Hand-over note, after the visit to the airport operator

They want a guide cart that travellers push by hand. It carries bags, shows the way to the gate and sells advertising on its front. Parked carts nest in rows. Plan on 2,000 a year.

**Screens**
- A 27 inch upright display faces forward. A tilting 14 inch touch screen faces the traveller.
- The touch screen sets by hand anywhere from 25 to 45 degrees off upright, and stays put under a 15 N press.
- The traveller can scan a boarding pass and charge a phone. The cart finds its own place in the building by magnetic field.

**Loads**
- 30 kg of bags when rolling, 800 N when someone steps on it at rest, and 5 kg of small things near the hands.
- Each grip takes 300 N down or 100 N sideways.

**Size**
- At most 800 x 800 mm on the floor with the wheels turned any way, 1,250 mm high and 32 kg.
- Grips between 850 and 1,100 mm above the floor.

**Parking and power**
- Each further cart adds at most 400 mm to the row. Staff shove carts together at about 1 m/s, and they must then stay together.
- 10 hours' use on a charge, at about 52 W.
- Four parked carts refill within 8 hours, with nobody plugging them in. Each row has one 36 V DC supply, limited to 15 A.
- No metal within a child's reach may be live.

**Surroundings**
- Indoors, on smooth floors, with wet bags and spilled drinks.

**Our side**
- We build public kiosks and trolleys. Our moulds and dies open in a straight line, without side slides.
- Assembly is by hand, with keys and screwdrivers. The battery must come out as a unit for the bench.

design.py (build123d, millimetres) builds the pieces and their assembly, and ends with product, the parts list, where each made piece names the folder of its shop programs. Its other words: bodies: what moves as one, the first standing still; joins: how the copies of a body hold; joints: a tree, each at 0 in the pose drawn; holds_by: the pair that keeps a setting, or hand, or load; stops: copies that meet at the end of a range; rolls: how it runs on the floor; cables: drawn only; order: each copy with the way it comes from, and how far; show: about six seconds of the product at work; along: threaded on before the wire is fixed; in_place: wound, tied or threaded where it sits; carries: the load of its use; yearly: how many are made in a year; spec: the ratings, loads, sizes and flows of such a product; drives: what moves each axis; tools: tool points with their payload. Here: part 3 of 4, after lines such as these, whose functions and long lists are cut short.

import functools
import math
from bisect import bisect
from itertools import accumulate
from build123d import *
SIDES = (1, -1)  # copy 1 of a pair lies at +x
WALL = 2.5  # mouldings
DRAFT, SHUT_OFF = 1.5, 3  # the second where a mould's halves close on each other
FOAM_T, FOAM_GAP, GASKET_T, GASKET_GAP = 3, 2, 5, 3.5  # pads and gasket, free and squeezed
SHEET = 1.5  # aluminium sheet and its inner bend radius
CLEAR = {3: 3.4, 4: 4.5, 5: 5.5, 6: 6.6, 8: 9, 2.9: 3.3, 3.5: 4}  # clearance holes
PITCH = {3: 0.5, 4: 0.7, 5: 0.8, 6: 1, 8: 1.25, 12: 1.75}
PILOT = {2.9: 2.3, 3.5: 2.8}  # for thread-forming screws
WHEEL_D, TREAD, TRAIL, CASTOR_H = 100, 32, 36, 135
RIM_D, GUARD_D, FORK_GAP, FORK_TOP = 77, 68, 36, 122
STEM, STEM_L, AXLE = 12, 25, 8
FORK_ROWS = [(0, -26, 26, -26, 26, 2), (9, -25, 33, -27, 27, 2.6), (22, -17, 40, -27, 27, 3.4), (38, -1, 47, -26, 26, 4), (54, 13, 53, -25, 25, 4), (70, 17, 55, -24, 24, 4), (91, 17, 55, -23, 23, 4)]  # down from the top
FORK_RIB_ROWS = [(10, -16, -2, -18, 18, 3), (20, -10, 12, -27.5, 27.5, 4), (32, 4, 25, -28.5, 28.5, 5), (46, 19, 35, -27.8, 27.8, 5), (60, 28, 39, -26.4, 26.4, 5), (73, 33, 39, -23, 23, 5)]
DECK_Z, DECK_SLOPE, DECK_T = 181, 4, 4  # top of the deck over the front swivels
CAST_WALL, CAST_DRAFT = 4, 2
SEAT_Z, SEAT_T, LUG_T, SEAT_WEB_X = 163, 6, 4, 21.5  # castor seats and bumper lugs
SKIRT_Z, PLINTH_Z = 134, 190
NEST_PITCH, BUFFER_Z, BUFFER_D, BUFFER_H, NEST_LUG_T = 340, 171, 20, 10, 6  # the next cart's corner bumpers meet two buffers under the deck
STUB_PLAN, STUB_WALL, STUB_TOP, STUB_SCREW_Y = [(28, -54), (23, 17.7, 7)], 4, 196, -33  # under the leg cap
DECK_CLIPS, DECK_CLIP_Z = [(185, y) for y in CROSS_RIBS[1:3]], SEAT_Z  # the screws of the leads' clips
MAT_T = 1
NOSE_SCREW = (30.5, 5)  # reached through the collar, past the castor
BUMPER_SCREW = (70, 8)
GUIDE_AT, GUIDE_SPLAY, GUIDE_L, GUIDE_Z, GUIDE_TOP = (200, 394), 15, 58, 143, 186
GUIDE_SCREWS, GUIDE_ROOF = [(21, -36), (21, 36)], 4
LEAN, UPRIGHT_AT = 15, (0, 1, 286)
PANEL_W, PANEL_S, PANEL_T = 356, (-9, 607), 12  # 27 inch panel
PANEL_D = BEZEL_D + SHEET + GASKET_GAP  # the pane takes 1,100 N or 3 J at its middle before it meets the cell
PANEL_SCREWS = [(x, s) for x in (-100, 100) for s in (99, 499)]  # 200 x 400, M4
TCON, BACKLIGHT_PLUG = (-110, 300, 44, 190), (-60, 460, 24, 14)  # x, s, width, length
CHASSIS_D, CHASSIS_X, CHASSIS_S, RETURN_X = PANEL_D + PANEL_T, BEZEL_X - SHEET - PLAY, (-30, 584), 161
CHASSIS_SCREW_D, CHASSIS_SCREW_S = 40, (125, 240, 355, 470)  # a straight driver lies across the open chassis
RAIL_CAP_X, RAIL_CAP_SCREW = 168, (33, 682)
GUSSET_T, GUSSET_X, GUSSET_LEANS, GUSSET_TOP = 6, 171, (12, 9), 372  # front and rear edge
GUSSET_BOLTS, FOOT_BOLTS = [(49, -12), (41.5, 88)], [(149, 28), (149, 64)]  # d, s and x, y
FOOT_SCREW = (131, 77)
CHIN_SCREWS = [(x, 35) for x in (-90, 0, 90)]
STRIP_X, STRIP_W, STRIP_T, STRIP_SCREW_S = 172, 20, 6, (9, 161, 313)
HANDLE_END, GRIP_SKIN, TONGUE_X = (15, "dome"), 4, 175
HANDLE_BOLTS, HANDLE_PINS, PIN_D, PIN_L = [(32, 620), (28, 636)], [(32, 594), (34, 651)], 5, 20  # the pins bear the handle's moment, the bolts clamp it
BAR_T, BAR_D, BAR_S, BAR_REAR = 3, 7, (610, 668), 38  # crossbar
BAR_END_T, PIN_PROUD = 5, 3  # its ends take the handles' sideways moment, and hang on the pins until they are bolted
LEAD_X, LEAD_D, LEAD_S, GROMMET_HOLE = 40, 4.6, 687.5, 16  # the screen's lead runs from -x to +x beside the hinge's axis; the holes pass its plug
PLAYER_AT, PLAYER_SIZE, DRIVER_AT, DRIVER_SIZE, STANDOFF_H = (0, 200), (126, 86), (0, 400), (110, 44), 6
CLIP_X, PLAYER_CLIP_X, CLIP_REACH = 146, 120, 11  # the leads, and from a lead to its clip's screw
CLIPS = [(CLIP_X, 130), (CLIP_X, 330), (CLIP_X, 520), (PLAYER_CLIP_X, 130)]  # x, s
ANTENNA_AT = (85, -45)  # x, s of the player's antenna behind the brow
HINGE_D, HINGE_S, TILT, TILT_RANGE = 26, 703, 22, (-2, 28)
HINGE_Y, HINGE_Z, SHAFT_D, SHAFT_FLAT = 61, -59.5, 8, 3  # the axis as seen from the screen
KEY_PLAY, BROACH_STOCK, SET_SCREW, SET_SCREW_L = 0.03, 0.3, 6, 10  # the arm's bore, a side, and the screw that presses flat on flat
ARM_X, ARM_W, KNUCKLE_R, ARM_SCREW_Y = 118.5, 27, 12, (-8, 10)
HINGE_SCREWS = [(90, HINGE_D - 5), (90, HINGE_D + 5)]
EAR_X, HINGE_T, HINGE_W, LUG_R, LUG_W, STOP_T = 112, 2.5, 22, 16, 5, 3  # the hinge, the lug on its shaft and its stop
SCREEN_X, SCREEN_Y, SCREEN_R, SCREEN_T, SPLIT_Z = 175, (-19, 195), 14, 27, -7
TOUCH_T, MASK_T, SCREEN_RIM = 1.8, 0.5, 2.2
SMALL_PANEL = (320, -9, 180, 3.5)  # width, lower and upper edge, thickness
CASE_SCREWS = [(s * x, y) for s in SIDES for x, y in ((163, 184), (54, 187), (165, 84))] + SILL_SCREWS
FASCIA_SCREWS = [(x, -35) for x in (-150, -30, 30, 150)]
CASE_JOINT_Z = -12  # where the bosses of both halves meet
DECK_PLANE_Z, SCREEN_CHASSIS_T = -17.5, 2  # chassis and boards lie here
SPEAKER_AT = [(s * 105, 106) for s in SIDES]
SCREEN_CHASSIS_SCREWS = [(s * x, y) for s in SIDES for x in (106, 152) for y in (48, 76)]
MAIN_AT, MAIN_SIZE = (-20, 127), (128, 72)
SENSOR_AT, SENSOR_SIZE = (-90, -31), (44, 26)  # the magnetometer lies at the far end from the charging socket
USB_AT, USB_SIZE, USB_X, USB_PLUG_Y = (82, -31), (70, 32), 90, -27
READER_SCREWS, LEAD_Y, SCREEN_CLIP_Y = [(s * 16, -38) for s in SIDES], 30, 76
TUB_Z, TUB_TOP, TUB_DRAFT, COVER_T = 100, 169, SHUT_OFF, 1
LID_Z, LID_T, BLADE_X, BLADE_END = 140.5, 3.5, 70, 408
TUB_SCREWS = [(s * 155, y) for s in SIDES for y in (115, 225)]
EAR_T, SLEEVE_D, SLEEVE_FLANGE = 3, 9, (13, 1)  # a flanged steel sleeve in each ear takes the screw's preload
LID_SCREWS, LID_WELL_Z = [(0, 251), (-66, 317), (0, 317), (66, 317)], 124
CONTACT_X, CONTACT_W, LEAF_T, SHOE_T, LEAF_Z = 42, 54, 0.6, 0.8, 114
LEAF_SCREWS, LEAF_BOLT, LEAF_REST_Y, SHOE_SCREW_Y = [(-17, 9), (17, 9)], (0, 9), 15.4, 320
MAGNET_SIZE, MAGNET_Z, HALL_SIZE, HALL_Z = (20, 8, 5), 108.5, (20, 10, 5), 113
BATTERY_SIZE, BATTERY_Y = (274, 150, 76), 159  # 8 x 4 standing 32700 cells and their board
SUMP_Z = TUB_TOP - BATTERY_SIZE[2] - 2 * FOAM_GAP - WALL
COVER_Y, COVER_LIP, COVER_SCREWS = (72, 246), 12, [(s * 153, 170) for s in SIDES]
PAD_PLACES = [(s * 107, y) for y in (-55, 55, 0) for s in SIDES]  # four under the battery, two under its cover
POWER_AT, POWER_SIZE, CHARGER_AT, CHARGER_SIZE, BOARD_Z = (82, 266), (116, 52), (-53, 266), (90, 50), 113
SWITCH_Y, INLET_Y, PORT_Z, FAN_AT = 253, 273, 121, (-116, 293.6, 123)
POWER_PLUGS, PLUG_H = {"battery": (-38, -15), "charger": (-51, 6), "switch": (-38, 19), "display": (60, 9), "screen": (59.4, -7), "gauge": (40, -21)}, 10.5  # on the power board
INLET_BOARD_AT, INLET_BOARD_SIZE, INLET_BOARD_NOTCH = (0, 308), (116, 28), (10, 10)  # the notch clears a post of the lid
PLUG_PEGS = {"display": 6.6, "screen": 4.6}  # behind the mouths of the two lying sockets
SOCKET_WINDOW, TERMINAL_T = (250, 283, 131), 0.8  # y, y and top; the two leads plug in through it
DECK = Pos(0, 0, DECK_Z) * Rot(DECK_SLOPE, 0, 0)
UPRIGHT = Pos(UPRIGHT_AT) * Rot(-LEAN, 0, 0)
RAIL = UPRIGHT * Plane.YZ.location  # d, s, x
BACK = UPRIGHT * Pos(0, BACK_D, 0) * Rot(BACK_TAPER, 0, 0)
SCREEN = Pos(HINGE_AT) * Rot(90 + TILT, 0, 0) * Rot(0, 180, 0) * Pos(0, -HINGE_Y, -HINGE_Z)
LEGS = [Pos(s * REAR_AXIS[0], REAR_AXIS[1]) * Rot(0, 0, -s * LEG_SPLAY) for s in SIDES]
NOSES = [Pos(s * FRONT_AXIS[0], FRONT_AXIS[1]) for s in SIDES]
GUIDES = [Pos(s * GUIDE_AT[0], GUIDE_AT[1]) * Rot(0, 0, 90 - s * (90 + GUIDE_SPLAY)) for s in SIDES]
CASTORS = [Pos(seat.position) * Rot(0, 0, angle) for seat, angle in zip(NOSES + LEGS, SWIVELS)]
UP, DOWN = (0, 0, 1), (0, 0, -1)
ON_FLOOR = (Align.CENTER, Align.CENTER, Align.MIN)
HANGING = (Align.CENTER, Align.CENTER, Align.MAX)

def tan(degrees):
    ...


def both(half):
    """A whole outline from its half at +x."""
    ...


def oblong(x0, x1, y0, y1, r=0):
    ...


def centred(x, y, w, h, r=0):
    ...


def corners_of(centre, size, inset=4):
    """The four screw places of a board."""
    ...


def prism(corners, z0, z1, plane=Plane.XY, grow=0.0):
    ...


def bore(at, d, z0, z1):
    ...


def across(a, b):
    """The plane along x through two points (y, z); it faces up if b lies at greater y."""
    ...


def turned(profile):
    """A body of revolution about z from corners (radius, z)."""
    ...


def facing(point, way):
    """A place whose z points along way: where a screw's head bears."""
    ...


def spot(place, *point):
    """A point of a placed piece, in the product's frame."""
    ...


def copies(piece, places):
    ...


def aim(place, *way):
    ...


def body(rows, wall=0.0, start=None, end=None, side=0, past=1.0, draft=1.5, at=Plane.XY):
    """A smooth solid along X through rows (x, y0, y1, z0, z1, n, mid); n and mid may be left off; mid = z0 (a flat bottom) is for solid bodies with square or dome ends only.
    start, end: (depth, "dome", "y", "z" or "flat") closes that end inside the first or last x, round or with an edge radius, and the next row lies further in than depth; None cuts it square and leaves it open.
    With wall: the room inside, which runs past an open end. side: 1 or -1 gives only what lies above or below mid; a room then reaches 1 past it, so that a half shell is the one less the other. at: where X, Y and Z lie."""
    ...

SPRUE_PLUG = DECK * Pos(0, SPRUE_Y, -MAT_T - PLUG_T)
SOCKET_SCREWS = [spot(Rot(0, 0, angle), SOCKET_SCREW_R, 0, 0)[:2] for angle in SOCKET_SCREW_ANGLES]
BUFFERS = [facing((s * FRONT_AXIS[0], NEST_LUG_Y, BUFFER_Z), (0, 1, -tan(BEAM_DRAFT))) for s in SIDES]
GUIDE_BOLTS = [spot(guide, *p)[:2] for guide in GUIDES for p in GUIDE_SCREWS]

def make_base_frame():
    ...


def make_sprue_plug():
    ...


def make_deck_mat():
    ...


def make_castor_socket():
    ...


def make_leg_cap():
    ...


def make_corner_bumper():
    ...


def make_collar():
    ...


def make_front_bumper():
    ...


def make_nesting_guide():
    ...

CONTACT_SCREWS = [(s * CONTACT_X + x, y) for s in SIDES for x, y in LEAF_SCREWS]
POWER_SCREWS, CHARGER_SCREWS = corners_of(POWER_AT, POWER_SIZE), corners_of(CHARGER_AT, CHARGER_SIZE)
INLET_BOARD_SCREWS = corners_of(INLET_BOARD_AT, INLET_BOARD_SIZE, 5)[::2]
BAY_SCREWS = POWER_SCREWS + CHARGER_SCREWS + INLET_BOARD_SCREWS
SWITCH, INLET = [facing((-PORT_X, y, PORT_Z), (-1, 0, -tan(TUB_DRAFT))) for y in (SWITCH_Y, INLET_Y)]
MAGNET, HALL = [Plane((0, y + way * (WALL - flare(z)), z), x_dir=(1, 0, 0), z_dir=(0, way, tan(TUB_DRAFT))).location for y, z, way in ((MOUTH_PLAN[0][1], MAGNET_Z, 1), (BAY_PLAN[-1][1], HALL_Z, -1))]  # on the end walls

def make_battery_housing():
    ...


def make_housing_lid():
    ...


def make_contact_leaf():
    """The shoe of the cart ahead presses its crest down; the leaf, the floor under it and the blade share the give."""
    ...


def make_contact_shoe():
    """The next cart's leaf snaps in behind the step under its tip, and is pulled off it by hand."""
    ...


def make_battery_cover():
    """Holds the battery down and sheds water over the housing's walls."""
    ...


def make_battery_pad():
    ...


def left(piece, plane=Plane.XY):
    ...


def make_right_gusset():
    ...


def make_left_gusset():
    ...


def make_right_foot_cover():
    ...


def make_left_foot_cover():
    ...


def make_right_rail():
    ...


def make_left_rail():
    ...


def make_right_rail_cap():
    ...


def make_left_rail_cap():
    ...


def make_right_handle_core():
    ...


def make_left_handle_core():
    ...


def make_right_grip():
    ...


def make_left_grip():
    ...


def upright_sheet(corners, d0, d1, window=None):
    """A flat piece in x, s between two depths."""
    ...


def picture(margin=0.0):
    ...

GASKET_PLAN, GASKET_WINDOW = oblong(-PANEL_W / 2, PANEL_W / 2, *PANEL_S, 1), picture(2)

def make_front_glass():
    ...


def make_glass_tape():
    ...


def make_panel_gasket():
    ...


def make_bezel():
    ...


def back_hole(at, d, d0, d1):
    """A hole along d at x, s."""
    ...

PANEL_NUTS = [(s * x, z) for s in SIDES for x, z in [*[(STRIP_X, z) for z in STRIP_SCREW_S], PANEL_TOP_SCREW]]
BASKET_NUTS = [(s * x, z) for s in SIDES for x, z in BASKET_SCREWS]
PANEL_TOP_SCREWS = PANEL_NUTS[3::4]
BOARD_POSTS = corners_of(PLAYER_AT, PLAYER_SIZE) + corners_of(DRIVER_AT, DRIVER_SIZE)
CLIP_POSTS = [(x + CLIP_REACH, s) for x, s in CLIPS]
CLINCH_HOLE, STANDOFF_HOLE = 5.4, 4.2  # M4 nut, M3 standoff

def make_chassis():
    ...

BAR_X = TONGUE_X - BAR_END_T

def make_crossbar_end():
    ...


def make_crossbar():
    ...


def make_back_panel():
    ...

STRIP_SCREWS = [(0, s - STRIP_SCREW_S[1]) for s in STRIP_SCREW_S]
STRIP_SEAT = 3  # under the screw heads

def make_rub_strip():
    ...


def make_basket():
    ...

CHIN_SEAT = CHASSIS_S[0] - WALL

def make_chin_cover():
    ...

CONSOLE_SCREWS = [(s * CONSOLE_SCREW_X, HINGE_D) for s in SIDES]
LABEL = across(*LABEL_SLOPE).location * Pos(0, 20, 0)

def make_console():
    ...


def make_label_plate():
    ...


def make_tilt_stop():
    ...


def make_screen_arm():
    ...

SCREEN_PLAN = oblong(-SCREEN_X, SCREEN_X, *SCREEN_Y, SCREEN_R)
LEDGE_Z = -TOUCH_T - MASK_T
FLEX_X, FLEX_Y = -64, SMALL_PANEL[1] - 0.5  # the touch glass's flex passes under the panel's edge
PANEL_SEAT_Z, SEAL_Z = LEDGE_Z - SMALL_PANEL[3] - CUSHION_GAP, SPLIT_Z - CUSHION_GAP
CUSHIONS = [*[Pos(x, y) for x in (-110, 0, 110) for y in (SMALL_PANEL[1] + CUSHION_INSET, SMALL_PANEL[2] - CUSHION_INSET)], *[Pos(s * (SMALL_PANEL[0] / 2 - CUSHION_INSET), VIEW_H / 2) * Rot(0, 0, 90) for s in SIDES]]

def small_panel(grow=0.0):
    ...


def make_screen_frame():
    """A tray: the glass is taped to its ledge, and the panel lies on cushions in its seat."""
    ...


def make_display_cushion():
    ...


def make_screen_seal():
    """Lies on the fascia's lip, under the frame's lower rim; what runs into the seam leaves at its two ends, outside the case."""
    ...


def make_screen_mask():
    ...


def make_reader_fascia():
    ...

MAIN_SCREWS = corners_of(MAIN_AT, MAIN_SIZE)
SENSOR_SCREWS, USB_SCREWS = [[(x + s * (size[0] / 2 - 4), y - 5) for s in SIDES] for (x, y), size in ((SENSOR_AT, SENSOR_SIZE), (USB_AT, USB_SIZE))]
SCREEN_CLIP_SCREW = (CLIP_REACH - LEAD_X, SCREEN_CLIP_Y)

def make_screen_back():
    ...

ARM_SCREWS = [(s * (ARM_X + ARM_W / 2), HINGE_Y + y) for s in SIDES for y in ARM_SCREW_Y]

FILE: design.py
def make_screen_chassis():
    with BuildPart() as chassis:
        with BuildSketch():
            with Locations((0, HINGE_Y + 1)):
                RectangleRounded(315, 42, 4)
                with GridLocations(66, 1, 3, 1):
                    SlotOverall(54, 16, mode=Mode.SUBTRACT)
            for places, d in ((ARM_SCREWS, CLEAR[4]), (SCREEN_CHASSIS_SCREWS, CLEAR[2.9]), ([SCREEN_CLIP_SCREW], PILOT[2.9])):
                with Locations(*places):
                    Circle(d / 2, mode=Mode.SUBTRACT)
        extrude(amount=SCREEN_CHASSIS_T)
    return chassis.part


def circuit_board(size, screws, centre):
    with BuildPart() as board:
        with BuildSketch():
            RectangleRounded(*size, 2)
            with Locations(*[(x - centre[0], y - centre[1]) for x, y in screws]):
                Circle(1.6, mode=Mode.SUBTRACT)
        extrude(amount=1.6)
    return board.part


def make_power_board():
    with BuildPart() as board:
        add(circuit_board(POWER_SIZE, POWER_SCREWS, POWER_AT))
        with Locations(*[(POWER_PLUGS[name][0] - back, POWER_PLUGS[name][1]) for name, back in PLUG_PEGS.items()]):
            Hole(1.5)
    return board.part


def make_inlet_board():
    (wide, deep), edge = INLET_BOARD_NOTCH, INLET_BOARD_SIZE[1] / 2
    with BuildPart() as board:
        add(circuit_board(INLET_BOARD_SIZE, INLET_BOARD_SCREWS, INLET_BOARD_AT))
        with BuildSketch():
            with Locations((0, edge)):
                SlotOverall(2 * deep, wide, rotation=90)
        extrude(amount=1.6, mode=Mode.SUBTRACT)
    return board.part


def make_sensor_board():
    return circuit_board(SENSOR_SIZE, SENSOR_SCREWS, SENSOR_AT)


def make_usb_board():
    return circuit_board(USB_SIZE, USB_SCREWS, USB_AT)


# ---------------------------------------------------------------- bought parts
def ring(bore_d, outer_d, z0, z1):
    with BuildPart() as part:
        with BuildSketch(Plane.XY.offset(z0)):
            Circle(outer_d / 2)
            Circle(bore_d / 2, mode=Mode.SUBTRACT)
        extrude(amount=z1 - z0)
    return part.part


HEADS = {"ISO4762": {6: (10, 6, 5), 8: (13, 8, 6)}, "ISO7380": {3: (5.7, 1.65, 2), 4: (7.6, 2.2, 2.5), 5: (9.5, 2.75, 3), 6: (10.5, 3.3, 4)}, "TAPPING": {2.9: (5.5, 2.4, 0), 3.5: (6.6, 2.9, 0)}}  # across, high, key


@functools.cache
def make_screw(standard, d, length):
    head, high, key = HEADS[standard][d]
    crown = {"ISO4762": [(head / 2, 0.9 * high), (0.45 * head, high)], "ISO7380": [(head / 2, 0.15 * high), (0.43 * head, 0.55 * high), (0.31 * head, high)], "TAPPING": [(head / 2, 0.55 * high), (0.33 * head, high)]}[standard]
    point = [(0.38 * d, -length), (d / 2, 0.12 * d - length)] if key else [(0.1 * d, -length), (d / 2, 0.8 * d - length)]
    with BuildPart() as screw:
        add(turned([(0, -length), *point, (d / 2, 0), (head / 2, 0), *crown, (0, high)]))
        with BuildSketch(Plane.XY.offset(high)):
            if key:
                RegularPolygon(key / 2, 6, major_radius=False)
            else:
                Rectangle(0.5 * head, 0.2 * d)
                Rectangle(0.2 * d, 0.5 * head)
        extrude(amount=-0.6 * high, mode=Mode.SUBTRACT)
    return screw.part


def make_set_screw():
    with BuildPart() as screw:
        add(turned([(0, -SET_SCREW_L), (0.4 * SET_SCREW, -SET_SCREW_L), (SET_SCREW / 2, 0.1 * SET_SCREW - SET_SCREW_L), (SET_SCREW / 2, 0), (0, 0)]))
        with BuildSketch():
            RegularPolygon(SET_SCREW / 4, 6, major_radius=False)
        extrude(amount=-3.9, mode=Mode.SUBTRACT)
    return screw.part


def make_lock_nut(d):
    flats, hexagon, high = {3: (5.5, 2.4, 4), 4: (7, 3.2, 5)}[d]
    with BuildPart() as nut:
        with BuildSketch():
            RegularPolygon(flats / 2, 6, major_radius=False)
            Circle(d / 2, mode=Mode.SUBTRACT)
        extrude(amount=hexagon)
        add(ring(d, 0.95 * flats, hexagon, high))
    return nut.part


def make_clinch_nut():
    with BuildPart() as nut:
        add([ring(4, CLINCH_HOLE, -0.9, 0), ring(4, 7.9, 0, 2)])
    return nut.part


def make_grommet():
    """Slit on one side, so that it closes round a lead that is already through the hole."""
    hole = GROMMET_HOLE / 2
    with BuildPart() as grommet:
        add(turned([(3.5, 2, 1), (hole + 2.5, 2, 0.8), (hole + 2.5, 0), (hole, 0), (hole, -BAR_T), (hole + 1, -BAR_T), (hole - 0.5, -BAR_T - 2.5), (3.5, -BAR_T - 2.5, 1)]))
        add(prism(oblong(0, 12, -0.1, 0.1), -6, 3), mode=Mode.SUBTRACT)
    return grommet.part


def make_spring_pin():  # ISO 8752
    with BuildPart() as pin:
        Cylinder(PIN_D / 2, PIN_L, align=HANGING)
        chamfer(pin.edges().filter_by(GeomType.CIRCLE), 1, 0.5)
        Cylinder(PIN_D / 2 - 1, PIN_L, align=HANGING, mode=Mode.SUBTRACT)
        add(prism(oblong(0, PIN_D, -0.3, 0.3), -PIN_L, 0), mode=Mode.SUBTRACT)  # the slot lies in the line of the load
    return pin.part


def make_ear_sleeve():
    (flange, t), hole = SLEEVE_FLANGE, CLEAR[6] / 2
    with BuildPart() as sleeve:
        add(turned([(hole, -t), (flange / 2, -t), (flange / 2, 0), (SLEEVE_D / 2, 0), (SLEEVE_D / 2, EAR_T - 0.4), (SLEEVE_D / 2 - 0.2, EAR_T), (hole, EAR_T)]))
    return sleeve.part


BUFFER_SEAT = 2.8  # under the screw's head


def make_buffer_washer():
    return ring(4.3, 10.6, BUFFER_SEAT - 1, BUFFER_SEAT)


def make_buffer():
    with BuildPart() as buffer:
        add(turned([(2.15, 0), (BUFFER_D / 2, 0), (BUFFER_D / 2 - 1.5, BUFFER_H, 1.1), (4.5, BUFFER_H), (4.5, BUFFER_SEAT), (2.15, BUFFER_SEAT)]))
        add(make_buffer_washer(), mode=Mode.SUBTRACT)
    return buffer.part


def block(size):
    with BuildPart() as part:
        Box(*size, align=ON_FLOOR)
        chamfer(part.edges(), 0.3)
    return part.part


def make_p_clip():
    with BuildPart() as clip:
        with BuildSketch(Plane.XZ):
            Rectangle(16, 2.4, align=Align.MIN)
            with Locations((0, LEAD_D / 2 + 1.2)):
                Circle(LEAD_D / 2 + 1.2)
                Circle(LEAD_D / 2, mode=Mode.SUBTRACT)
        extrude(amount=5, both=True)
        with Locations((CLIP_REACH, 0)):
            Hole(CLEAR[3] / 2)
    return clip.part


def make_ring_terminal():
    with BuildPart() as terminal:
        add([ring(3.2, 6.6, 0, TERMINAL_T), prism(oblong(2, 6, -1.7, 1.7), 0, TERMINAL_T), ring(2.6, 4.6, 5.5, 15).moved(Pos(0, 0, 2.3) * Plane.YZ.location)])
    return terminal.part


# The castor trails toward +x; its wheel's parts are built about z, the axle.
AXLE_AT = Pos(TRAIL, 0, WHEEL_D / 2) * Rot(90, 0, 0)
RACE_Z, HUB_W = 117, 26


def make_castor_stem():
    with BuildPart() as stem:
        add(turned([(0, RACE_Z - 2), (8, RACE_Z - 2), (8, RACE_Z), (STEM / 2, RACE_Z), (STEM / 2, RACE_Z + 8), (8, RACE_Z + 8), (8, CASTOR_H - 3), (21.5, CASTOR_H - 3), (21.5, CASTOR_H, 1.5),
                    (STEM / 2, CASTOR_H), (STEM / 2, CASTOR_H + STEM_L - 1), (STEM / 2 - 1, CASTOR_H + STEM_L), (0, CASTOR_H + STEM_L)]))
        with BuildSketch(Plane.XY.offset(CASTOR_H + STEM_L)):  # a 6 mm key drives it from above, through its socket
            RegularPolygon(3, 6, major_radius=False)
        extrude(amount=-8, mode=Mode.SUBTRACT)
    return stem.part


def make_castor_fork():
    down = Plane((0, 0, FORK_TOP), x_dir=DOWN, z_dir=(0, -1, 0))
    with BuildPart() as fork:
        add(body(FORK_ROWS, end=(19, "z"), draft=0, at=down))
        add(body(FORK_RIB_ROWS, draft=0, at=down))
        add(turned([(0, FORK_TOP - 3), (25, FORK_TOP - 3), (25, FORK_TOP + 5, 2), (23, FORK_TOP + 5), (23, CASTOR_H - 3.5, 2), (0, CASTOR_H - 3.5)]))
        add(prism(oblong(-FORK_GAP / 2, FORK_GAP / 2, 0, WHEEL_D + 6, 2), -60, 90, Plane.YZ), mode=Mode.SUBTRACT)
        add([bore((0, 0), 22, WHEEL_D, CASTOR_H), bore((0, 0), 28, RACE_Z, RACE_Z + 8), bore((0, 0), AXLE, -21, 21).moved(AXLE_AT)], mode=Mode.SUBTRACT)
    return fork.part


def make_castor_axle():
    with BuildPart() as axle:
        Cylinder(AXLE / 2, 42)
        Cylinder(5.5, HUB_W - 14)  # spacer between the bearings
    return axle.part


def make_thread_guard():
    with BuildPart() as guard:
        add(turned([(AXLE / 2, HUB_W / 2), (6, HUB_W / 2), (6, HUB_W / 2 + 1), (GUARD_D / 2, HUB_W / 2 + 0.5), (GUARD_D / 2, HUB_W / 2 + 2), (22, FORK_GAP / 2, 20), (AXLE / 2, FORK_GAP / 2)]))
    return guard.part


def make_wheel_centre():
    half = [(9.5, 6), (11, 6), (11, HUB_W / 2), (15, HUB_W / 2), (16, 2.5), (31, 2.5), (32, HUB_W / 2), (RIM_D / 2, HUB_W / 2)]
    with BuildPart() as centre:
        add(turned(half + [(r, -z) for r, z in half[::-1]]))
    return centre.part


def make_tyre():
    with BuildPart() as tyre:
        add(turned([(RIM_D / 2, -TREAD / 2), (WHEEL_D / 2, -TREAD / 2, 8), (WHEEL_D / 2, TREAD / 2, 8), (RIM_D / 2, TREAD / 2)]))
    return tyre.part


# The friction hinge is built about its axis z, which points outward; y points up the upright.
FLAT_ANGLE = TILT + LEAN


@functools.cache
def make_right_hinge_bracket():
    foot = BAR_S[1] - HINGE_S
    with BuildPart() as bracket:
        add(prism(oblong(-HINGE_W / 2, HINGE_W / 2, foot, foot + HINGE_T), HINGE_SCREWS[0][0] - 6, EAR_X + HINGE_T))
        add(prism(both([(HINGE_W / 2, foot), (HINGE_W / 2, -14), (6.4, -6), (6.4, 6.4, 6)]), EAR_X, EAR_X + HINGE_T))
        add(ring(SHAFT_D, 12.6, 98, EAR_X - 3))  # the pack of friction discs
        add(prism(oblong(-3, 3, 4.5, 6.2), EAR_X - 3.5, EAR_X))
        add([bore((0, 0), SHAFT_D + 0.04, 90, 120), *[bore((0, 0), CLEAR[4], 0, HINGE_T).moved(facing((d - HINGE_D, foot, x), (0, 1, 0))) for x, d in HINGE_SCREWS]], mode=Mode.SUBTRACT)
    return bracket.part


@functools.cache
def make_right_hinge_shaft():
    lug = -90 - sum(TILT_RANGE) / 2
    with BuildPart() as shaft:
        add([bore((0, 0), SHAFT_D, 96, ARM_X + 20), bore((0, 0), 11, 96, 97.9), prism([(0, -LUG_W / 2), (LUG_R, -LUG_W / 2, 1), (LUG_R, LUG_W / 2, 1), (0, LUG_W / 2)], EAR_X - 2.8, EAR_X - 0.1).rotate(Axis.Z, lug)])
        add(prism(oblong(-6, -SHAFT_FLAT, -5, 5), ARM_X, ARM_X + 21).rotate(Axis.Z, FLAT_ANGLE), mode=Mode.SUBTRACT)
        chamfer(shaft.edges().group_by(Axis.Z)[-1], 0.5)
    return shaft.part


def make_large_panel():
    """The gasket presses on the steel rim round the cell."""
    with BuildPart() as panel:
        add(upright_sheet(oblong(-PANEL_W / 2, PANEL_W / 2, *PANEL_S), PANEL_D, CHASSIS_D))
        add(upright_sheet(GASKET_WINDOW, PANEL_D, PANEL_D + 1.5), mode=Mode.SUBTRACT)
        add([upright_sheet(centred(*shield, 2), CHASSIS_D, CHASSIS_D + 5) for shield in (TCON, BACKLIGHT_PLUG)])
        add([back_hole(at, 4, CHASSIS_D - 6, CHASSIS_D) for at in PANEL_SCREWS], mode=Mode.SUBTRACT)
    return panel.part


def make_large_cell():
    return upright_sheet(picture(1), PANEL_D, PANEL_D + 1.5)


def make_touch_glass():
    with BuildPart() as glass:
        add(prism(SCREEN_PLAN, -TOUCH_T, 0, grow=-SCREEN_RIM - 0.4))
    return glass.part


def make_small_panel():
    with BuildPart() as panel:
        add([prism(small_panel(), LEDGE_Z - SMALL_PANEL[3], LEDGE_Z), prism(centred(0, 4, 30, 8), LEDGE_Z - SMALL_PANEL[3] - 1.5, LEDGE_Z - 1)])
    return panel.part


def module(size, blocks):
    """A bought board on four screws, with its chips, sinks and sockets as x, y, width, length, top."""
    with BuildPart() as board:
        add(circuit_board(size, corners_of((0, 0), size), (0, 0)))
        add([prism(centred(x, y, w, h), 0.8, top) for x, y, w, h, top in blocks])
    return board.part


def make_player_board():
    return module(PLAYER_SIZE, [(0, 0, 36, 36, 13), (-34, -18, 14, 12, 3), (-34, 18, 14, 12, 3), (36, 20, 16, 16, 4), (57, 18, 8, 30, 7), (-56, -16, 10, 12, 10), (-40, -35, 4, 4, 3.5), (20, 37, 18, 8, 8), (-10, -35, 15, 14, 9), (14, -35, 16, 14, 14)])


def make_backlight_driver():
    return module(DRIVER_SIZE, [(-14, 2, 13, 13, 9), (8, 4, 10, 10, 12), (26, 4, 8, 8, 4), (20, -17, 18, 8, 8), (36, 17, 14, 8, 7)])


def make_main_board():
    return module(MAIN_SIZE, [(-15, -3, 40, 44, -11), (-20, 0, 44, 40, 4.5), (26, 14, 16, 16, 4), (26, -12, 14, 12, 3), (-20, -31, 13, 8, 9), (-32, -32, 7, 6, 5), (14, -32, 22, 6, 4), (FLEX_X - MAIN_AT[0], -32, 14, 6, 4), (31.5, -31, 8, 8, 6), (44, -31, 12, 8, 7), (59, -14, 6, 8, 6), (-59, -14, 6, 8, 6), (46, 30, 4, 4, 3.5)])


def make_charger():
    return module(CHARGER_SIZE, [(-2, -4, 36, 30, 22), (26, -8, 13, 13, 14), (-33, -6, 12, 26, 6), (23, 20, 11, 8, 12), (38, 6, 10, 11, 12), (-27, 20, 6, 7, 8), (38, -13, 6, 7, 8)])


def make_code_reader():
    with BuildPart() as reader:
        add([prism(centred(0, -38, 40, 10, 2), DECK_PLANE_Z, DECK_PLANE_Z + 1.6), prism(oblong(-10.5, 10.5, -48, -32, 1), -20.5, -9)])
        add([bore(at, 3.2, DECK_PLANE_Z, DECK_PLANE_Z + 2) for at in READER_SCREWS], mode=Mode.SUBTRACT)
    return reader.part


def make_speaker():
    with BuildPart() as speaker:
        add(turned([(0, -1.6), (12, -0.6), (12, 0), (14, 0), (14, -1.1), (11.4, -3.1), (6.75, -3.1), (6.75, -5), (0, -5)]))
    return speaker.part


def make_antenna():
    with BuildPart() as antenna:
        Box(44, 14, 0.5, align=ON_FLOOR)
    return antenna.part


def make_battery():
    with BuildPart() as battery:
        Box(*BATTERY_SIZE, align=ON_FLOOR)
        fillet(battery.edges(), 3)
    return battery.part


ROCKER_PIVOT = bore((0, -1), 2, -9.4, 9.4).moved(Plane.YZ.location)


def make_switch_body():
    with BuildPart() as switch:
        add([bore((0, 0), 23, 0, 2), bore((0, 0), 19.8, -14, 0)])
        add([prism([(s * 9, -WALL), (s * 10.8, -WALL), (s * 9.7, -13), (s * 9, -13)], -2.5, 2.5, Plane.XZ) for s in SIDES])  # sprung wings
        add([prism(centred(0, y, 4.8, 0.8), -22, -14) for y in (-3.5, 3.5)])
        add([bore((0, 0), 17, -4, 2), ROCKER_PIVOT], mode=Mode.SUBTRACT)
    return switch.part


def make_switch_rocker():
    with BuildPart() as rocker:
        add([bore((0, 0), 16.8, -4, 6), ROCKER_PIVOT])
        split(bisect_by=across((-8, 1.8), (8, 4.6)), keep=Keep.BOTTOM)
    return rocker.part

def make_inlet():
    with BuildPart() as inlet:
        add([bore((0, 0), 13.8, 0, 2), bore((0, 0), 12, -14, 0), *[prism(centred(0, y, 2.2, 0.4), -18.5, -14) for y in (-3, 3)]])
        add(ring(2.5, 6.3, -8, 2), mode=Mode.SUBTRACT)  # 5.5 x 2.5 barrel
    return inlet.part


def make_inlet_nut():
    with BuildPart() as nut:
        with BuildSketch(Plane.XY.offset(-WALL)):
            RegularPolygon(7, 6, major_radius=False)
            Circle(6, mode=Mode.SUBTRACT)
        extrude(amount=-4.3)
    return nut.part


def make_fan_frame():
    with BuildPart() as frame:
        with BuildSketch():
            RectangleRounded(30, 30, 2.5)
            Circle(13.8, mode=Mode.SUBTRACT)
            with GridLocations(24, 24, 2, 2):
                Circle(1.6, mode=Mode.SUBTRACT)
        extrude(amount=10)
        with BuildSketch():
            Circle(8)
            with PolarLocations(11, 3):
                Rectangle(7, 3)
        extrude(amount=1.8)
    return frame.part


def make_fan_rotor():
    with BuildPart() as rotor:
        add(bore((0, 0), 16, 1.8, 9.5))
        with PolarLocations(10.2, 7):
            with Locations((0, 0, 5.8)):
                Box(5.4, 7, 0.7, rotation=(40, 0, 0))
    return rotor.part


# ---------------------------------------------------------------- places
PIVOT = RAIL * Pos(HINGE_D, HINGE_S)
ARMS = [PIVOT * Pos(0, 0, x) * Rot(0, 0, FLAT_ANGLE) for x in (ARM_X, -ARM_X - ARM_W)]
STRIPS = [BACK * Pos(s * STRIP_X, 0, STRIP_SCREW_S[1]) * Rot(-90, 0, 0) for s in SIDES]
ON_CHASSIS = UPRIGHT * Pos(0, CHASSIS_D, 0) * Rot(-90, 0, 0) * Rot(0, 0, 180)  # x to the passenger's right, y up, z toward the passenger
PLAYER, DRIVER = [ON_CHASSIS * Pos(-x, s, STANDOFF_H) for x, s in (PLAYER_AT, DRIVER_AT)]
BATTERY_Z = SUMP_Z + WALL + FOAM_GAP
FAN = Pos(FAN_AT) * Rot(90, 0, 0)
WHEELS = [castor * AXLE_AT for castor in CASTORS]
FLIP = Rot(180, 0, 0)
DECK_CLIP_PLACES = [Pos(x + side * CLIP_REACH, y, DECK_CLIP_Z - drop) * Rot(0, 0, 90 + 90 * side) * FLIP for side, drop in ((1, 0), (-1, 2.4)) for x, y in DECK_CLIPS]  # two on each screw
ANTENNA = UPRIGHT * Plane((ANTENNA_AT[0], WALL + (CHASSIS_S[0] - ANTENNA_AT[1]) * tan(DRAFT), ANTENNA_AT[1]), x_dir=(1, 0, 0), z_dir=(0, 1, tan(DRAFT))).location
HINGE_BOLTS = [(s * x, d) for s in SIDES for x, d in HINGE_SCREWS]
LEAF_TERMINALS = [Pos(s * CONTACT_X, LEAF_BOLT[1], LEAF_Z) * Rot(0, 0, 90) * FLIP for s in SIDES]
SHOE_TERMINALS = [Pos(s * CONTACT_X, SHOE_SCREW_Y, LID_Z - SHOE_T) * Rot(0, 0, 90 + s * 90) * FLIP for s in SIDES]


def from_inside(at, x):
    """Screw places on both sides of the upright, heads toward the middle."""
    return [UPRIGHT * facing((s * x, *p), (-s, 0, 0)) for s in SIDES for p in at]


def on_back(places, d, way=1):
    return [BACK * facing((x, d, s), (0, way, 0)) for x, s in places]


def screws(standard, d, length, places):
    return [place * make_screw(standard, d, length) for place in places]


def level(points, z, way=UP, frame=Pos()):
    return [frame * facing((*p, z), way) for p in points]


if __name__ == "__main__":
    assembly = Compound(children=[
        Pos() * make_base_frame(),  # Base frame-1
        SPRUE_PLUG * make_sprue_plug(),  # Sprue plug-1
        DECK * Pos(0, 0, -MAT_T) * make_deck_mat(),  # Deck mat-1
        *copies(make_castor_socket(), [Pos(0, 0, CASTOR_H) * seat for seat in NOSES + LEGS]),  # Castor socket
        *screws("ISO4762", 6, 16, [place for seat in NOSES + LEGS for place in level(SOCKET_SCREWS, SEAT_Z + SEAT_T, UP, seat)]),  # Socket screw, thread lock
        *copies(make_buffer(), BUFFERS),  # Nesting buffer
        *copies(make_buffer_washer(), BUFFERS),  # Nesting buffer washer
        *screws("ISO7380", 4, 10, [buffer * Pos(0, 0, BUFFER_SEAT) for buffer in BUFFERS]),  # Buffer screw
        *copies(make_leg_cap(), LEGS),  # Leg cap
        *screws("TAPPING", 3.5, 13, [leg * facing((0, STUB_SCREW_Y, STUB_TOP - CAST_WALL), DOWN) for leg in LEGS]),  # Leg cap screw
        *copies(make_corner_bumper(), NOSES),  # Corner bumper
        *copies(make_collar(), [Pos(0, 0, CASTOR_H) * nose for nose in NOSES]),  # Collar
        Pos() * make_front_bumper(),  # Front bumper-1
        *screws("TAPPING", 3.5, 13, [nose * facing((s * NOSE_SCREW[0], NOSE_SCREW[1], SEAT_Z), DOWN) for nose in NOSES for s in SIDES] + level([(s * BUMPER_SCREW[0], BUMPER_SCREW[1]) for s in SIDES], SEAT_Z, DOWN)),  # Bumper screw
        *copies(make_nesting_guide(), GUIDES),  # Nesting guide
        *screws("ISO7380", 5, 12, level(GUIDE_BOLTS, GUIDE_TOP - GUIDE_ROOF, DOWN)),  # Guide screw
        *copies(make_castor_stem(), CASTORS),  # Castor stem
        *copies(ring(STEM, 17.1, RACE_Z, RACE_Z + 8), CASTORS),  # Swivel bearing inner ring
        *copies(ring(17.2, 28, RACE_Z, RACE_Z + 8), CASTORS),  # Swivel bearing outer ring
        *copies(make_castor_fork(), CASTORS),  # Castor fork
        *copies(make_castor_axle(), WHEELS),  # Castor axle
        *copies(make_thread_guard(), [wheel * turn for wheel in WHEELS for turn in (Pos(), FLIP)]),  # Thread guard
        *copies(ring(AXLE, 12.5, 6, HUB_W / 2), [wheel * turn for wheel in WHEELS for turn in (Pos(), FLIP)]),  # Wheel bearing inner ring
        *copies(ring(12.6, 22, 6, HUB_W / 2), [wheel * turn for wheel in WHEELS for turn in (Pos(), FLIP)]),  # Wheel bearing outer ring
        *copies(make_wheel_centre(), WHEELS),  # Wheel centre
        *copies(make_tyre(), WHEELS),  # Tyre
        Pos() * make_battery_housing(),  # Battery housing-1
        *screws("ISO7380", 5, 16, level(TUB_SCREWS, TUB_TOP - EAR_T - SLEEVE_FLANGE[1], DOWN)),  # Housing screw, thread lock
        *copies(make_ear_sleeve(), level(TUB_SCREWS, TUB_TOP - EAR_T)),  # Ear sleeve
        Pos() * make_housing_lid(),  # Housing lid-1
        *screws("TAPPING", 3.5, 13, level(LID_SCREWS, LID_WELL_Z + WALL)),  # Lid screw
        *copies(make_contact_leaf(), [Pos(s * CONTACT_X, 0, LEAF_Z) for s in SIDES]),  # Contact leaf
        *screws("TAPPING", 2.9, 9.5, level(CONTACT_SCREWS, LEAF_Z + LEAF_T)),  # Leaf screw
        *copies(make_contact_shoe(), [Pos(s * CONTACT_X, 0, LID_Z) for s in SIDES]),  # Contact shoe
        *copies(make_ring_terminal(), LEAF_TERMINALS + SHOE_TERMINALS),  # Ring terminal
        *screws("ISO7380", 3, 8, [place * Pos(0, 0, -t) * FLIP for places, t in ((LEAF_TERMINALS, LEAF_T), (SHOE_TERMINALS, SHOE_T)) for place in places]),  # Terminal screw
        *copies(make_lock_nut(3), [place * Pos(0, 0, TERMINAL_T) for place in LEAF_TERMINALS + SHOE_TERMINALS]),  # Terminal nut
        *copies(make_battery_pad(), [Pos(x, BATTERY_Y + y, BATTERY_Z - FOAM_GAP if y else BATTERY_Z + BATTERY_SIZE[2] + FOAM_GAP - FOAM_T) for x, y in PAD_PLACES]),  # Battery pad
        MAGNET * block(MAGNET_SIZE),  # Nesting magnet-1
        HALL * block(HALL_SIZE),  # Nesting sensor-1
        Pos(0, BATTERY_Y, BATTERY_Z) * make_battery(),  # Battery-1
        Pos(0, 0, TUB_TOP) * make_battery_cover(),  # Battery cover-1
        *screws("TAPPING", 3.5, 13, level(COVER_SCREWS, TUB_TOP + COVER_T)),  # Cover screw
        Pos(*POWER_AT, BOARD_Z) * make_power_board(),  # Power board-1
        Pos(*CHARGER_AT, BOARD_Z) * make_charger(),  # Charge controller-1
        Pos(*INLET_BOARD_AT, BOARD_Z) * make_inlet_board(),  # Inlet board-1
        *screws("TAPPING", 2.9, 8, level(BAY_SCREWS, BOARD_Z + 1.6)),  # Power board screw
        SWITCH * make_switch_body(),  # Main switch-1
        SWITCH * make_switch_rocker(),  # Main switch rocker-1
        INLET * make_inlet(),  # Service socket-1
        INLET * make_inlet_nut(),  # Service socket nut-1
        FAN * make_fan_frame(),  # Fan-1
        FAN * make_fan_rotor(),  # Fan rotor-1
        Pos() * make_right_gusset(),  # Right gusset-1
        Pos() * make_left_gusset(),  # Left gusset-1
        *screws("ISO4762", 8, 20, level([(s * x, y) for s in SIDES for x, y in FOOT_BOLTS], PLINTH_Z + GUSSET_T)),  # Foot bolt, thread lock
        Pos() * make_right_foot_cover(),  # Right foot cover-1
        Pos() * make_left_foot_cover(),  # Left foot cover-1
        *screws("TAPPING", 3.5, 13, level([(s * FOOT_SCREW[0], FOOT_SCREW[1]) for s in SIDES], PLINTH_Z - DECK_T, DOWN)),  # Foot cover screw
        RAIL * make_right_rail(),  # Right rail-1
        RAIL * make_left_rail(),  # Left rail-1
        *screws("ISO4762", 8, 20, from_inside(GUSSET_BOLTS, GUSSET_X - GUSSET_T)),  # Rail bolt, thread lock
        UPRIGHT * make_front_glass(),  # Front glass-1
        UPRIGHT * make_glass_tape(),  # Glass tape-1
        UPRIGHT * make_bezel(),  # Bezel-1
        UPRIGHT * make_panel_gasket(),  # Panel gasket-1
        UPRIGHT * make_large_cell(),  # Large display cell-1
        UPRIGHT * make_large_panel(),  # Large display backlight-1
        UPRIGHT * make_chassis(),  # Chassis-1
        *screws("ISO7380", 4, 6, [ON_CHASSIS * Pos(-x, s, SHEET) for x, s in PANEL_SCREWS]),  # Display screw
        *screws("ISO7380", 5, 12, from_inside([(CHASSIS_SCREW_D, s) for s in CHASSIS_SCREW_S], CHASSIS_X - SHEET)),  # Chassis screw, thread lock
        *copies(make_clinch_nut(), on_back(PANEL_NUTS, -2 * SHEET, -1) + level(CHIN_SCREWS, CHASSIS_S[0] + SHEET, UP, UPRIGHT)),  # Chassis nut
        *copies(ring(3, STANDOFF_HOLE, 0, STANDOFF_H), [ON_CHASSIS * Pos(-x, s) for x, s in BOARD_POSTS + CLIP_POSTS]),  # Standoff
        PLAYER * make_player_board(),  # Player board-1
        DRIVER * make_backlight_driver(),  # Backlight driver-1
        *screws("ISO7380", 3, 6, [ON_CHASSIS * Pos(-x, s, STANDOFF_H + 1.6) for x, s in BOARD_POSTS]),  # Board screw
        *copies(make_p_clip(), [*[ON_CHASSIS * Pos(-x, s, STANDOFF_H) * Rot(0, 0, 180) for x, s in CLIPS], *DECK_CLIP_PLACES, SCREEN * Pos(-LEAD_X, SCREEN_CLIP_Y, DECK_PLANE_Z + SCREEN_CHASSIS_T)]),  # Cable clip
        *screws("ISO7380", 3, 10, level(DECK_CLIPS, DECK_CLIP_Z - 4.8, DOWN)),  # Deck clip screw
        *screws("ISO7380", 3, 6, [ON_CHASSIS * Pos(-x, s, STANDOFF_H + 2.4) for x, s in CLIP_POSTS]),  # Clip screw
        UPRIGHT * make_chin_cover(),  # Chin cover-1
        *screws("ISO7380", 4, 8, level(CHIN_SCREWS, CHIN_SEAT, DOWN, UPRIGHT)),  # Chin screw
        RAIL * make_right_handle_core(),  # Right handle core-1
        RAIL * make_left_handle_core(),  # Left handle core-1
        RAIL * make_right_grip(),  # Right grip-1
        RAIL * make_left_grip(),  # Left grip-1
        *copies(make_spring_pin(), [RAIL * Pos(*at, s * (TONGUE_X - PIN_PROUD)) * Rot(90 + 90 * s, 0, 0) for s in SIDES for at in HANDLE_PINS]),  # Handle pin
        UPRIGHT * make_crossbar(),  # Crossbar-1
        *copies(make_crossbar_end(), [RAIL * Pos(0, 0, x) for x in (BAR_X, -TONGUE_X)]),  # Crossbar end
        *screws("ISO4762", 6, 22, from_inside(HANDLE_BOLTS, BAR_X)),  # Handle bolt, thread lock
        RAIL * make_right_rail_cap(),  # Right rail cap-1
        RAIL * make_left_rail_cap(),  # Left rail cap-1
        *screws("TAPPING", 3.5, 13, from_inside([RAIL_CAP_SCREW], BAR_X)),  # Rail cap screw
        *copies(make_grommet(), [UPRIGHT * Pos(-LEAD_X, HINGE_D, BAR_S[1]), SCREEN * Pos(-LEAD_X, LEAD_Y, BAR_T - SCREEN_T)]),  # Grommet
        PIVOT * make_right_hinge_bracket(),  # Right hinge bracket-1
        PIVOT * left(make_right_hinge_bracket()),  # Left hinge bracket-1
        PIVOT * make_right_hinge_shaft(),  # Right hinge shaft-1
        PIVOT * left(make_right_hinge_shaft()),  # Left hinge shaft-1
        *copies(make_tilt_stop(), [UPRIGHT * Pos(0, HINGE_D, HINGE_S) * Rot(0, 0, turn) for turn in (0, 180)]),  # Tilt stop
        *screws("ISO7380", 4, 16, level(HINGE_BOLTS, BAR_S[1] + HINGE_T + STOP_T, UP, UPRIGHT)),  # Hinge screw
        *copies(make_lock_nut(4), level(HINGE_BOLTS, BAR_S[1] - BAR_T, DOWN, UPRIGHT)),  # Hinge nut
        UPRIGHT * make_console(),  # Console-1
        *screws("ISO7380", 3, 6, level(CONSOLE_SCREWS, BAR_S[1] + WALL, UP, UPRIGHT)),  # Console screw
        UPRIGHT * LABEL * make_label_plate(),  # Label plate-1
        BACK * make_back_panel(),  # Back panel-1
        *copies(make_clinch_nut(), on_back(BASKET_NUTS, -SHEET, -1)),  # Basket nut
        *screws("ISO7380", 4, 6, on_back(PANEL_TOP_SCREWS, 0)),  # Back panel screw
        *copies(make_rub_strip(), STRIPS),  # Rub strip
        *screws("ISO7380", 4, 8, [strip * Pos(*at, STRIP_SEAT) for strip in STRIPS for at in STRIP_SCREWS]),  # Strip screw
        UPRIGHT * make_basket(),  # Basket-1
        *screws("ISO7380", 4, 8, on_back(BASKET_NUTS, WALL)),  # Basket screw
        *copies(make_screen_arm(), ARMS),  # Screen arm
        *copies(make_set_screw(), [arm * facing((SHAFT_D / 2 + SET_SCREW_L, 0, ARM_W / 2), (1, 0, 0)) for arm in ARMS]),  # Arm set screw, thread lock
        SCREEN * make_screen_back(),  # Screen back-1
        SCREEN * Pos(0, 0, DECK_PLANE_Z) * make_screen_chassis(),  # Screen chassis-1
        *screws("TAPPING", 2.9, 8, level(SCREEN_CHASSIS_SCREWS, DECK_PLANE_Z + SCREEN_CHASSIS_T, UP, SCREEN) + level(MAIN_SCREWS + SENSOR_SCREWS + USB_SCREWS + READER_SCREWS, DECK_PLANE_Z + 1.6, UP, SCREEN)),  # Screen inner screw
        *screws("TAPPING", 2.9, 8, level([SCREEN_CLIP_SCREW], DECK_PLANE_Z + SCREEN_CHASSIS_T + 2.4, UP, SCREEN)),  # Screen clip screw
        *screws("ISO7380", 4, 10, level(ARM_SCREWS, DECK_PLANE_Z + SCREEN_CHASSIS_T, UP, SCREEN)),  # Arm screw, thread lock
        SCREEN * Pos(*MAIN_AT, DECK_PLANE_Z) * make_main_board(),  # Main board-1
        SCREEN * Pos(*SENSOR_AT, DECK_PLANE_Z) * make_sensor_board(),  # Sensor board-1
        SCREEN * Pos(*USB_AT, DECK_PLANE_Z) * make_usb_board(),  # USB board-1
        SCREEN * make_code_reader(),  # Code reader-1
        *copies(make_speaker(), level(SPEAKER_AT, WALL - SCREEN_T, DOWN, SCREEN)),  # Speaker
        *copies(make_antenna(), [SCREEN * Pos(110, 160, WALL - SCREEN_T), ANTENNA]),  # Antenna
        SCREEN * make_reader_fascia(),  # Reader fascia-1
        *screws("TAPPING", 2.9, 9.5, level(FASCIA_SCREWS, CASE_JOINT_Z - 2, DOWN, SCREEN)),  # Fascia screw
        SCREEN * Pos(0, 0, SEAL_Z) * make_screen_seal(),  # Screen seal-1
        SCREEN * make_screen_frame(),  # Screen frame-1
        *copies(make_display_cushion(), [SCREEN * Pos(0, 0, PANEL_SEAT_Z) * place for place in CUSHIONS]),  # Display cushion
        SCREEN * Pos(0, 0, LEDGE_Z) * make_screen_mask(),  # Screen mask-1
        SCREEN * make_touch_glass(),  # Touch glass-1
        SCREEN * make_small_panel(),  # Small display-1
        *screws("TAPPING", 2.9, 9.5, level(CASE_SCREWS, CASE_JOINT_Z - 2, DOWN, SCREEN)),  # Case screw
    ])


# ---------------------------------------------------------------- product
PALE, GREY, DARK, BLACK = "#c3cff0", "#9c9aa2", "#504f4c", "#222222"


def made(name, material, finish):
    return {name: {"folder": name.lower().replace(" ", "_"), "material": material, "finish": finish}}


def unit(bought, material, finish, grams, **more):
    return {"bought": bought, "material": material, "finish": finish, "grams": grams, **more}


def thread(male, d, start, end, pitch=None):
    return {"male": male, "d": d, "pitch": pitch or PITCH[d], "from": list(start), "to": list(end)}


CASTOR = "swivel castor 100 x 32, nylon fork, ball bearings, stem M12 x 25 with locking patch and 6 mm hexagon socket in its tip, 100 kg"
BUFFER = "rubber buffer 20 x 10, screw hole M4, low-rebound butyl"
HINGES = [f"torque hinge 2 N m, 8 mm flatted shaft with stop lug, {hand} hand" for hand in ("right", "left")]
DISPLAY = "27 inch LCD panel 1920 x 1080, 350 cd/m2, LED backlight 12 V 22 W"
TOUCH = "14 inch LCD panel 1920 x 1080, eDP, LED backlight 5 W"
ROCKER, INLET_NAME, FAN_NAME = "snap-in battery switch, round, 20 mm, on-off, 10 A 30 V DC", "DC barrel socket, panel 5.5 x 2.5, M12, 48 V 5 A", "axial fan 30 x 30 x 10, 12 V 0.8 W, 7 m3/h"
HANDS = ("Right", "Left")

PIECES = {
    **made("Base frame", "aluminium A380", PALE + " paint"),
    **made("Sprue plug", "aluminium 5052-H32", "aluminium"),
    **made("Deck mat", "PC", "#5b5764 plastic"),
    **made("Castor socket", "free-cutting steel 11SMnPb30", "#6a6a6c paint"),
    **made("Leg cap", "PP", GREY + " plastic"),
    **made("Corner bumper", "PP", GREY + " plastic"),
    **made("Collar", "TPE", GREY + " plastic"),
    **made("Front bumper", "PP", GREY + " plastic"),
    **made("Nesting guide", "PA6", "#353535 plastic"),
    **made("Battery housing", "PC-ABS V0", BLACK + " plastic"),
    **made("Housing lid", "PBT-GF30 V0", BLACK + " plastic"),
    **made("Contact leaf", "phosphor bronze", "bronze"),
    **made("Contact shoe", "phosphor bronze", "bronze"),
    **made("Battery cover", "galvanised steel DX51D", "zinc steel"),
    **made("Battery pad", "foam", "black foam"),
    **made("Power board", "FR4", "green"),
    **made("Inlet board", "FR4", "green"),
    **{k: v for hand in HANDS for k, v in {
        **made(f"{hand} gusset", "structural steel S355", "zinc steel"),
        **made(f"{hand} foot cover", "PC-ABS", PALE + " plastic"),
        **made(f"{hand} rail", "aluminium A380", PALE + " paint"),
        **made(f"{hand} rail cap", "PC-ABS", "#85848a plastic"),
        **made(f"{hand} handle core", "aluminium 6061-T6", "aluminium"),
        **made(f"{hand} grip", "TPE", "#6b6a66 plastic"),
        f"{hand} hinge bracket": unit(HINGES[hand == "Left"], "steel", "nickel", 38),
        f"{hand} hinge shaft": unit(HINGES[hand == "Left"], "hardened steel", "nickel", 17)}.items()},
    **made("Glass tape", "foam", "black foam"),  # acrylic foam tape, as is the screen mask; pads and gasket are polyurethane
    **made("Bezel", "aluminium 5052-H32", "#151515 paint"),
    **made("Panel gasket", "foam", "black foam"),
    **made("Chassis", "aluminium 5052-H32", "aluminium"),
    **made("Chin cover", "PC-ABS", DARK + " plastic"),
    **made("Crossbar", "mild steel S235", "zinc steel"),
    **made("Crossbar end", "mild steel S235", "zinc steel"),
    **made("Tilt stop", "structural steel S355", "zinc steel"),
    **made("Console", "PC-ABS", DARK + " plastic"),
    **made("Label plate", "PC", BLACK + " plastic"),
    **made("Back panel", "aluminium 5052-H32", "#8b8c92 paint"),
    **made("Rub strip", "PA6", "#6c6e74 plastic"),
    **made("Basket", "PC-ABS", "#6f7073 plastic"),
    **made("Screen arm", "aluminium 6063-T6", "#5c5b58 paint"),
    **made("Screen back", "PC-ABS", DARK + " plastic"),
    **made("Screen chassis", "galvanised steel DX51D", "zinc steel"),
    **made("Sensor board", "FR4", "green"),
    **made("USB board", "FR4", "green"),
    **made("Reader fascia", "PC-ABS", "#3c404a plastic"),
    **made("Screen frame", "PC-ABS", "#c9c9cc plastic"),
    **made("Screen mask", "foam", "black foam"),
    **made("Screen seal", "foam", "black foam"),  # closed-cell EPDM
    **made("Display cushion", "foam", "black foam"),
    "Castor stem": unit(CASTOR, "zinc steel", PALE + " paint", 75, threads=[thread(True, STEM, (0, 0, CASTOR_H), (0, 0, CASTOR_H + STEM_L))]),
    "Swivel bearing inner ring": unit(CASTOR, "bearing steel", "steel", 7),
    "Swivel bearing outer ring": unit(CASTOR, "bearing steel", "steel", 15),
    "Castor fork": unit(CASTOR, "PA6-GF30", PALE + " plastic", 135),
    "Castor axle": unit(CASTOR, "zinc steel", "zinc steel", 21),
    "Thread guard": unit(CASTOR, "PA6", PALE + " plastic", 11),
    "Wheel bearing inner ring": unit(CASTOR, "bearing steel", "steel", 4),
    "Wheel bearing outer ring": unit(CASTOR, "bearing steel", "steel", 8),
    "Wheel centre": unit(CASTOR, "PA6", "white plastic", 65),
    "Tyre": unit(CASTOR, "rubber", "#66635e rubber", 107),
    "Battery": unit("LiFePO4 battery pack 25.6 V 24 Ah, with protection board, thermistor and RS-485 gauge", "cased cells", "#2c5aa0 plastic", 5100),
    "Charge controller": unit("LiFePO4 charger module 36 V in, 29.2 V 4 A out, with input-voltage regulation (MPPT type, set to 33 V), reverse guard, thermistor input and 12 V fan output", "FR4", "green", 105),
    "Ear sleeve": unit("headed compression limiter, knurled, 9 x 6.6 x 3, head 13 x 1", "zinc steel", "zinc steel", 1.4),
    "Nesting sensor": unit("self-adhesive Hall switch, flat case 20 x 10 x 5, on at 11 mT, off at 8 mT, three-core lead", "PBT-GF30", "black plastic", 2),
    "Nesting magnet": unit("neodymium block magnet 20 x 8 x 5, N42", "neodymium", "nickel", 6),
    "Nesting buffer": unit(BUFFER, "rubber", "black rubber", 2.8),
    "Nesting buffer washer": unit(BUFFER, "zinc steel", "zinc steel", 0.6),
    "Handle pin": unit("slotted spring pin ISO 8752 5 x 20, heavy duty, 17.54 kN", "spring steel", "oiled spring steel", 1.8),
    "Main switch": unit(ROCKER, "PA6", "black plastic", 4),
    "Main switch rocker": unit(ROCKER, "PC", "black plastic", 2),
    "Service socket": unit(INLET_NAME, "PA6-GF30", "black plastic", 3, threads=[thread(True, 12, (0, 0, -14), (0, 0, 0), 1)]),
    "Service socket nut": unit(INLET_NAME, "brass", "nickel", 2, threads=[thread(False, 12, (0, 0, -WALL - 4.3), (0, 0, -WALL), 1)]),
    "Fan": unit(FAN_NAME, "PBT-GF30", "black plastic", 5),
    "Fan rotor": unit(FAN_NAME, "PBT-GF30", "dark grey plastic", 4),
    "Ring terminal": unit("crimp ring terminal M3, 1.5-2.5 mm2", "copper, tinned", "tin", 0.7),
    "Front glass": unit("toughened glass 366 x 681 x 4, edges ground, with anti-shatter film", "glass", "clear", 2520),
    "Large display cell": unit(DISPLAY, "glass", "#86c6ee", 750),
    "Large display backlight": unit(DISPLAY, "zinc steel", "zinc steel", 2250, threads=[thread(False, 4, (x, CHASSIS_D, s), (x, CHASSIS_D - 6, s)) for x, s in PANEL_SCREWS]),
    "Player board": unit("signage player board, Android, LVDS, Wi-Fi, RS-485, 12 V 5 W", "FR4", "green", 110),
    "Backlight driver": unit("LED backlight driver board, 12 V 25 W", "FR4", "green", 35),
    "Cable clip": unit("nylon P-clip 4.6 mm, 10 wide, M3", "PA6", "black plastic", 0.7, flexible=True),
    "Grommet": unit("split rubber grommet for a 16 mm hole, bore 7, 3 mm panel", "rubber", "black rubber", 2, flexible=True),
    "Main board": unit("Android main board, eight cores, Wi-Fi, Bluetooth, RS-485, inertial sensor, with heat sink, 12 V 7 W", "FR4", "green", 120),
    "Code reader": unit("2D code reader module, USB, 5 V 1 W", "PC", "black plastic", 8),
    "Speaker": unit("flat mylar loudspeaker, 28 mm, 8 ohm, 1 W", "zinc steel", "zinc steel", 5.5),
    "Antenna": unit("self-adhesive flex antenna 2.4 and 5 GHz, 44 x 14", "polyimide", "black plastic", 1),
    "Touch glass": unit("capacitive touch glass 345 x 209 x 1.8, toughened", "glass", "clear", 325),
    "Small display": unit(TOUCH, "glass", "#bfe8f2", 290),
    **{name: {"bought": size} for size, names in {
        "ISO4762 M8x20": ("Foot bolt, thread lock", "Rail bolt, thread lock"), "ISO4762 M6x22": ("Handle bolt, thread lock",), "ISO4762 M6x16": ("Socket screw, thread lock",),
        "ISO7380 M5x12": ("Guide screw", "Chassis screw, thread lock"), "ISO7380 M5x16": ("Housing screw, thread lock",), "ISO7380 M4x6": ("Display screw", "Back panel screw"), "ISO7380 M4x8": ("Chin screw", "Strip screw", "Basket screw"),
        "ISO7380 M4x10": ("Arm screw, thread lock", "Buffer screw"), "ISO7380 M4x16": ("Hinge screw",), "ISO7380 M3x6": ("Board screw", "Clip screw", "Console screw"), "ISO7380 M3x8": ("Terminal screw",), "ISO7380 M3x10": ("Deck clip screw",),
        "ISO4026 M6x10": ("Arm set screw, thread lock",), "ISO10511 M3": ("Terminal nut",), "ISO10511 M4": ("Hinge nut",), "CLINCH M4": ("Chassis nut", "Basket nut"), "STANDOFF M3x6": ("Standoff",),
        "TAPPING 3.5x13": ("Leg cap screw", "Lid screw", "Cover screw", "Foot cover screw", "Rail cap screw", "Bumper screw"), "TAPPING 2.9x9.5": ("Leaf screw", "Fascia screw", "Case screw"),
        "TAPPING 2.9x8": ("Power board screw", "Screen inner screw", "Screen clip screw")}.items() for name in names},
}

X, Y = (1, 0, 0), (0, 1, 0)
BACKWARD, FORWARD, RISING, FALLING = [aim(UPRIGHT, *way) for way in (Y, (0, -1, 0), UP, DOWN)]
OFF_BACK, IN_BACK = aim(BACK, 0, 1, 0), aim(BACK, 0, -1, 0)
TO_USER, TO_BACK = aim(SCREEN, *UP), aim(SCREEN, *DOWN)
ALONG_GUSSET = aim(Rot(-GUSSET_LEANS[1], 0, 0), *UP)
CORNERS = ("front right", "front left", "rear right", "rear left")


def named(name, *numbers):
    """The copies of a piece: all up to one number, or from the first number to the second."""
    first, last = (1, *numbers)[-2:] if numbers else (1, 1)
    return [f"{name}-{n}" for n in range(first, last + 1)]


def hands(name):
    return [f"{hand} {name}-1" for hand in HANDS]


def fork_parts(n):
    return [f"{name}-{n}" for name in ("Castor fork", "Swivel bearing outer ring", "Castor axle")] + named("Thread guard", 2 * n - 1, 2 * n) + named("Wheel bearing inner ring", 2 * n - 1, 2 * n)


def wheel_parts(n):
    return [f"Wheel centre-{n}", f"Tyre-{n}", *named("Wheel bearing outer ring", 2 * n - 1, 2 * n)]


def put(names, way, travel):
    return {"put": [names] if isinstance(names, str) else names, "from": list(way), "travel": travel}


def sideways(names, outward, travel):
    """Two steps along x: the first half of the copies lies at +x."""
    half = len(names) // 2
    return [put(part, (s * outward, 0, 0), travel) for s, part in zip(SIDES, (names[:half], names[half:]))]


def inside_flanges(names, lift):
    """Two steps for fasteners that come in through the open back and go out to each side."""
    half = len(names) // 2
    return [{"put": part, "path": [*lift, (-s * 35, 0, 0), tuple(Vector(BACKWARD) * 80)]} for s, part in zip(SIDES, (names[:half], names[half:]))]


def group(name, first, *steps):
    return {"group": name, "steps": [{"put": [first]}, *steps]}


def cable(d, colour, *runs):
    """A cable along straight runs (body, place, corners), with bends of 3.4 diameters' radius between them."""
    stops = [(on, Vector(spot(place, *p))) for on, place, corners in runs for p in corners]
    through = [(stops[0][0], stops[0][1], stops[1][1] - stops[0][1])]
    for (_, before), (on, here), (_, after) in zip(stops, stops[1:], stops[2:]):
        a, b = (here - before).normalized(), (after - here).normalized()
        reach = max(3.4 * d * tan(a.get_angle(b) / 2), 1)
        through += [(on, p, way) for p, way in ((here - a * reach, a), (here + b * reach, b)) if (p - through[-1][1]).dot(way) > 0.3]
    through += [(*stops[-1], stops[-1][1] - stops[-2][1])] if (stops[-1][1] - through[-1][1]).length > 0.3 else []
    return {"d": d, "finish": colour + " plastic", "through": [[on, [round(v, 2) for v in p], [round(v, 3) for v in way.normalized()]] for on, p, way in through]}


def in_base(*corners):
    return "frame", Pos(), corners


def in_upright(*corners):
    return "frame", UPRIGHT, corners


def in_screen(*corners):
    return "screen", SCREEN, corners


def plug(name, rise, dx=0.0, dy=0.0):
    """The first two corners of a wire that rises from a plug of the power board."""
    x, y = POWER_AT[0] + POWER_PLUGS[name][0] + dx, POWER_AT[1] + POWER_PLUGS[name][1] + dy
    return (x, y, BOARD_Z + PLUG_H), (x, y, BOARD_Z + PLUG_H + rise)
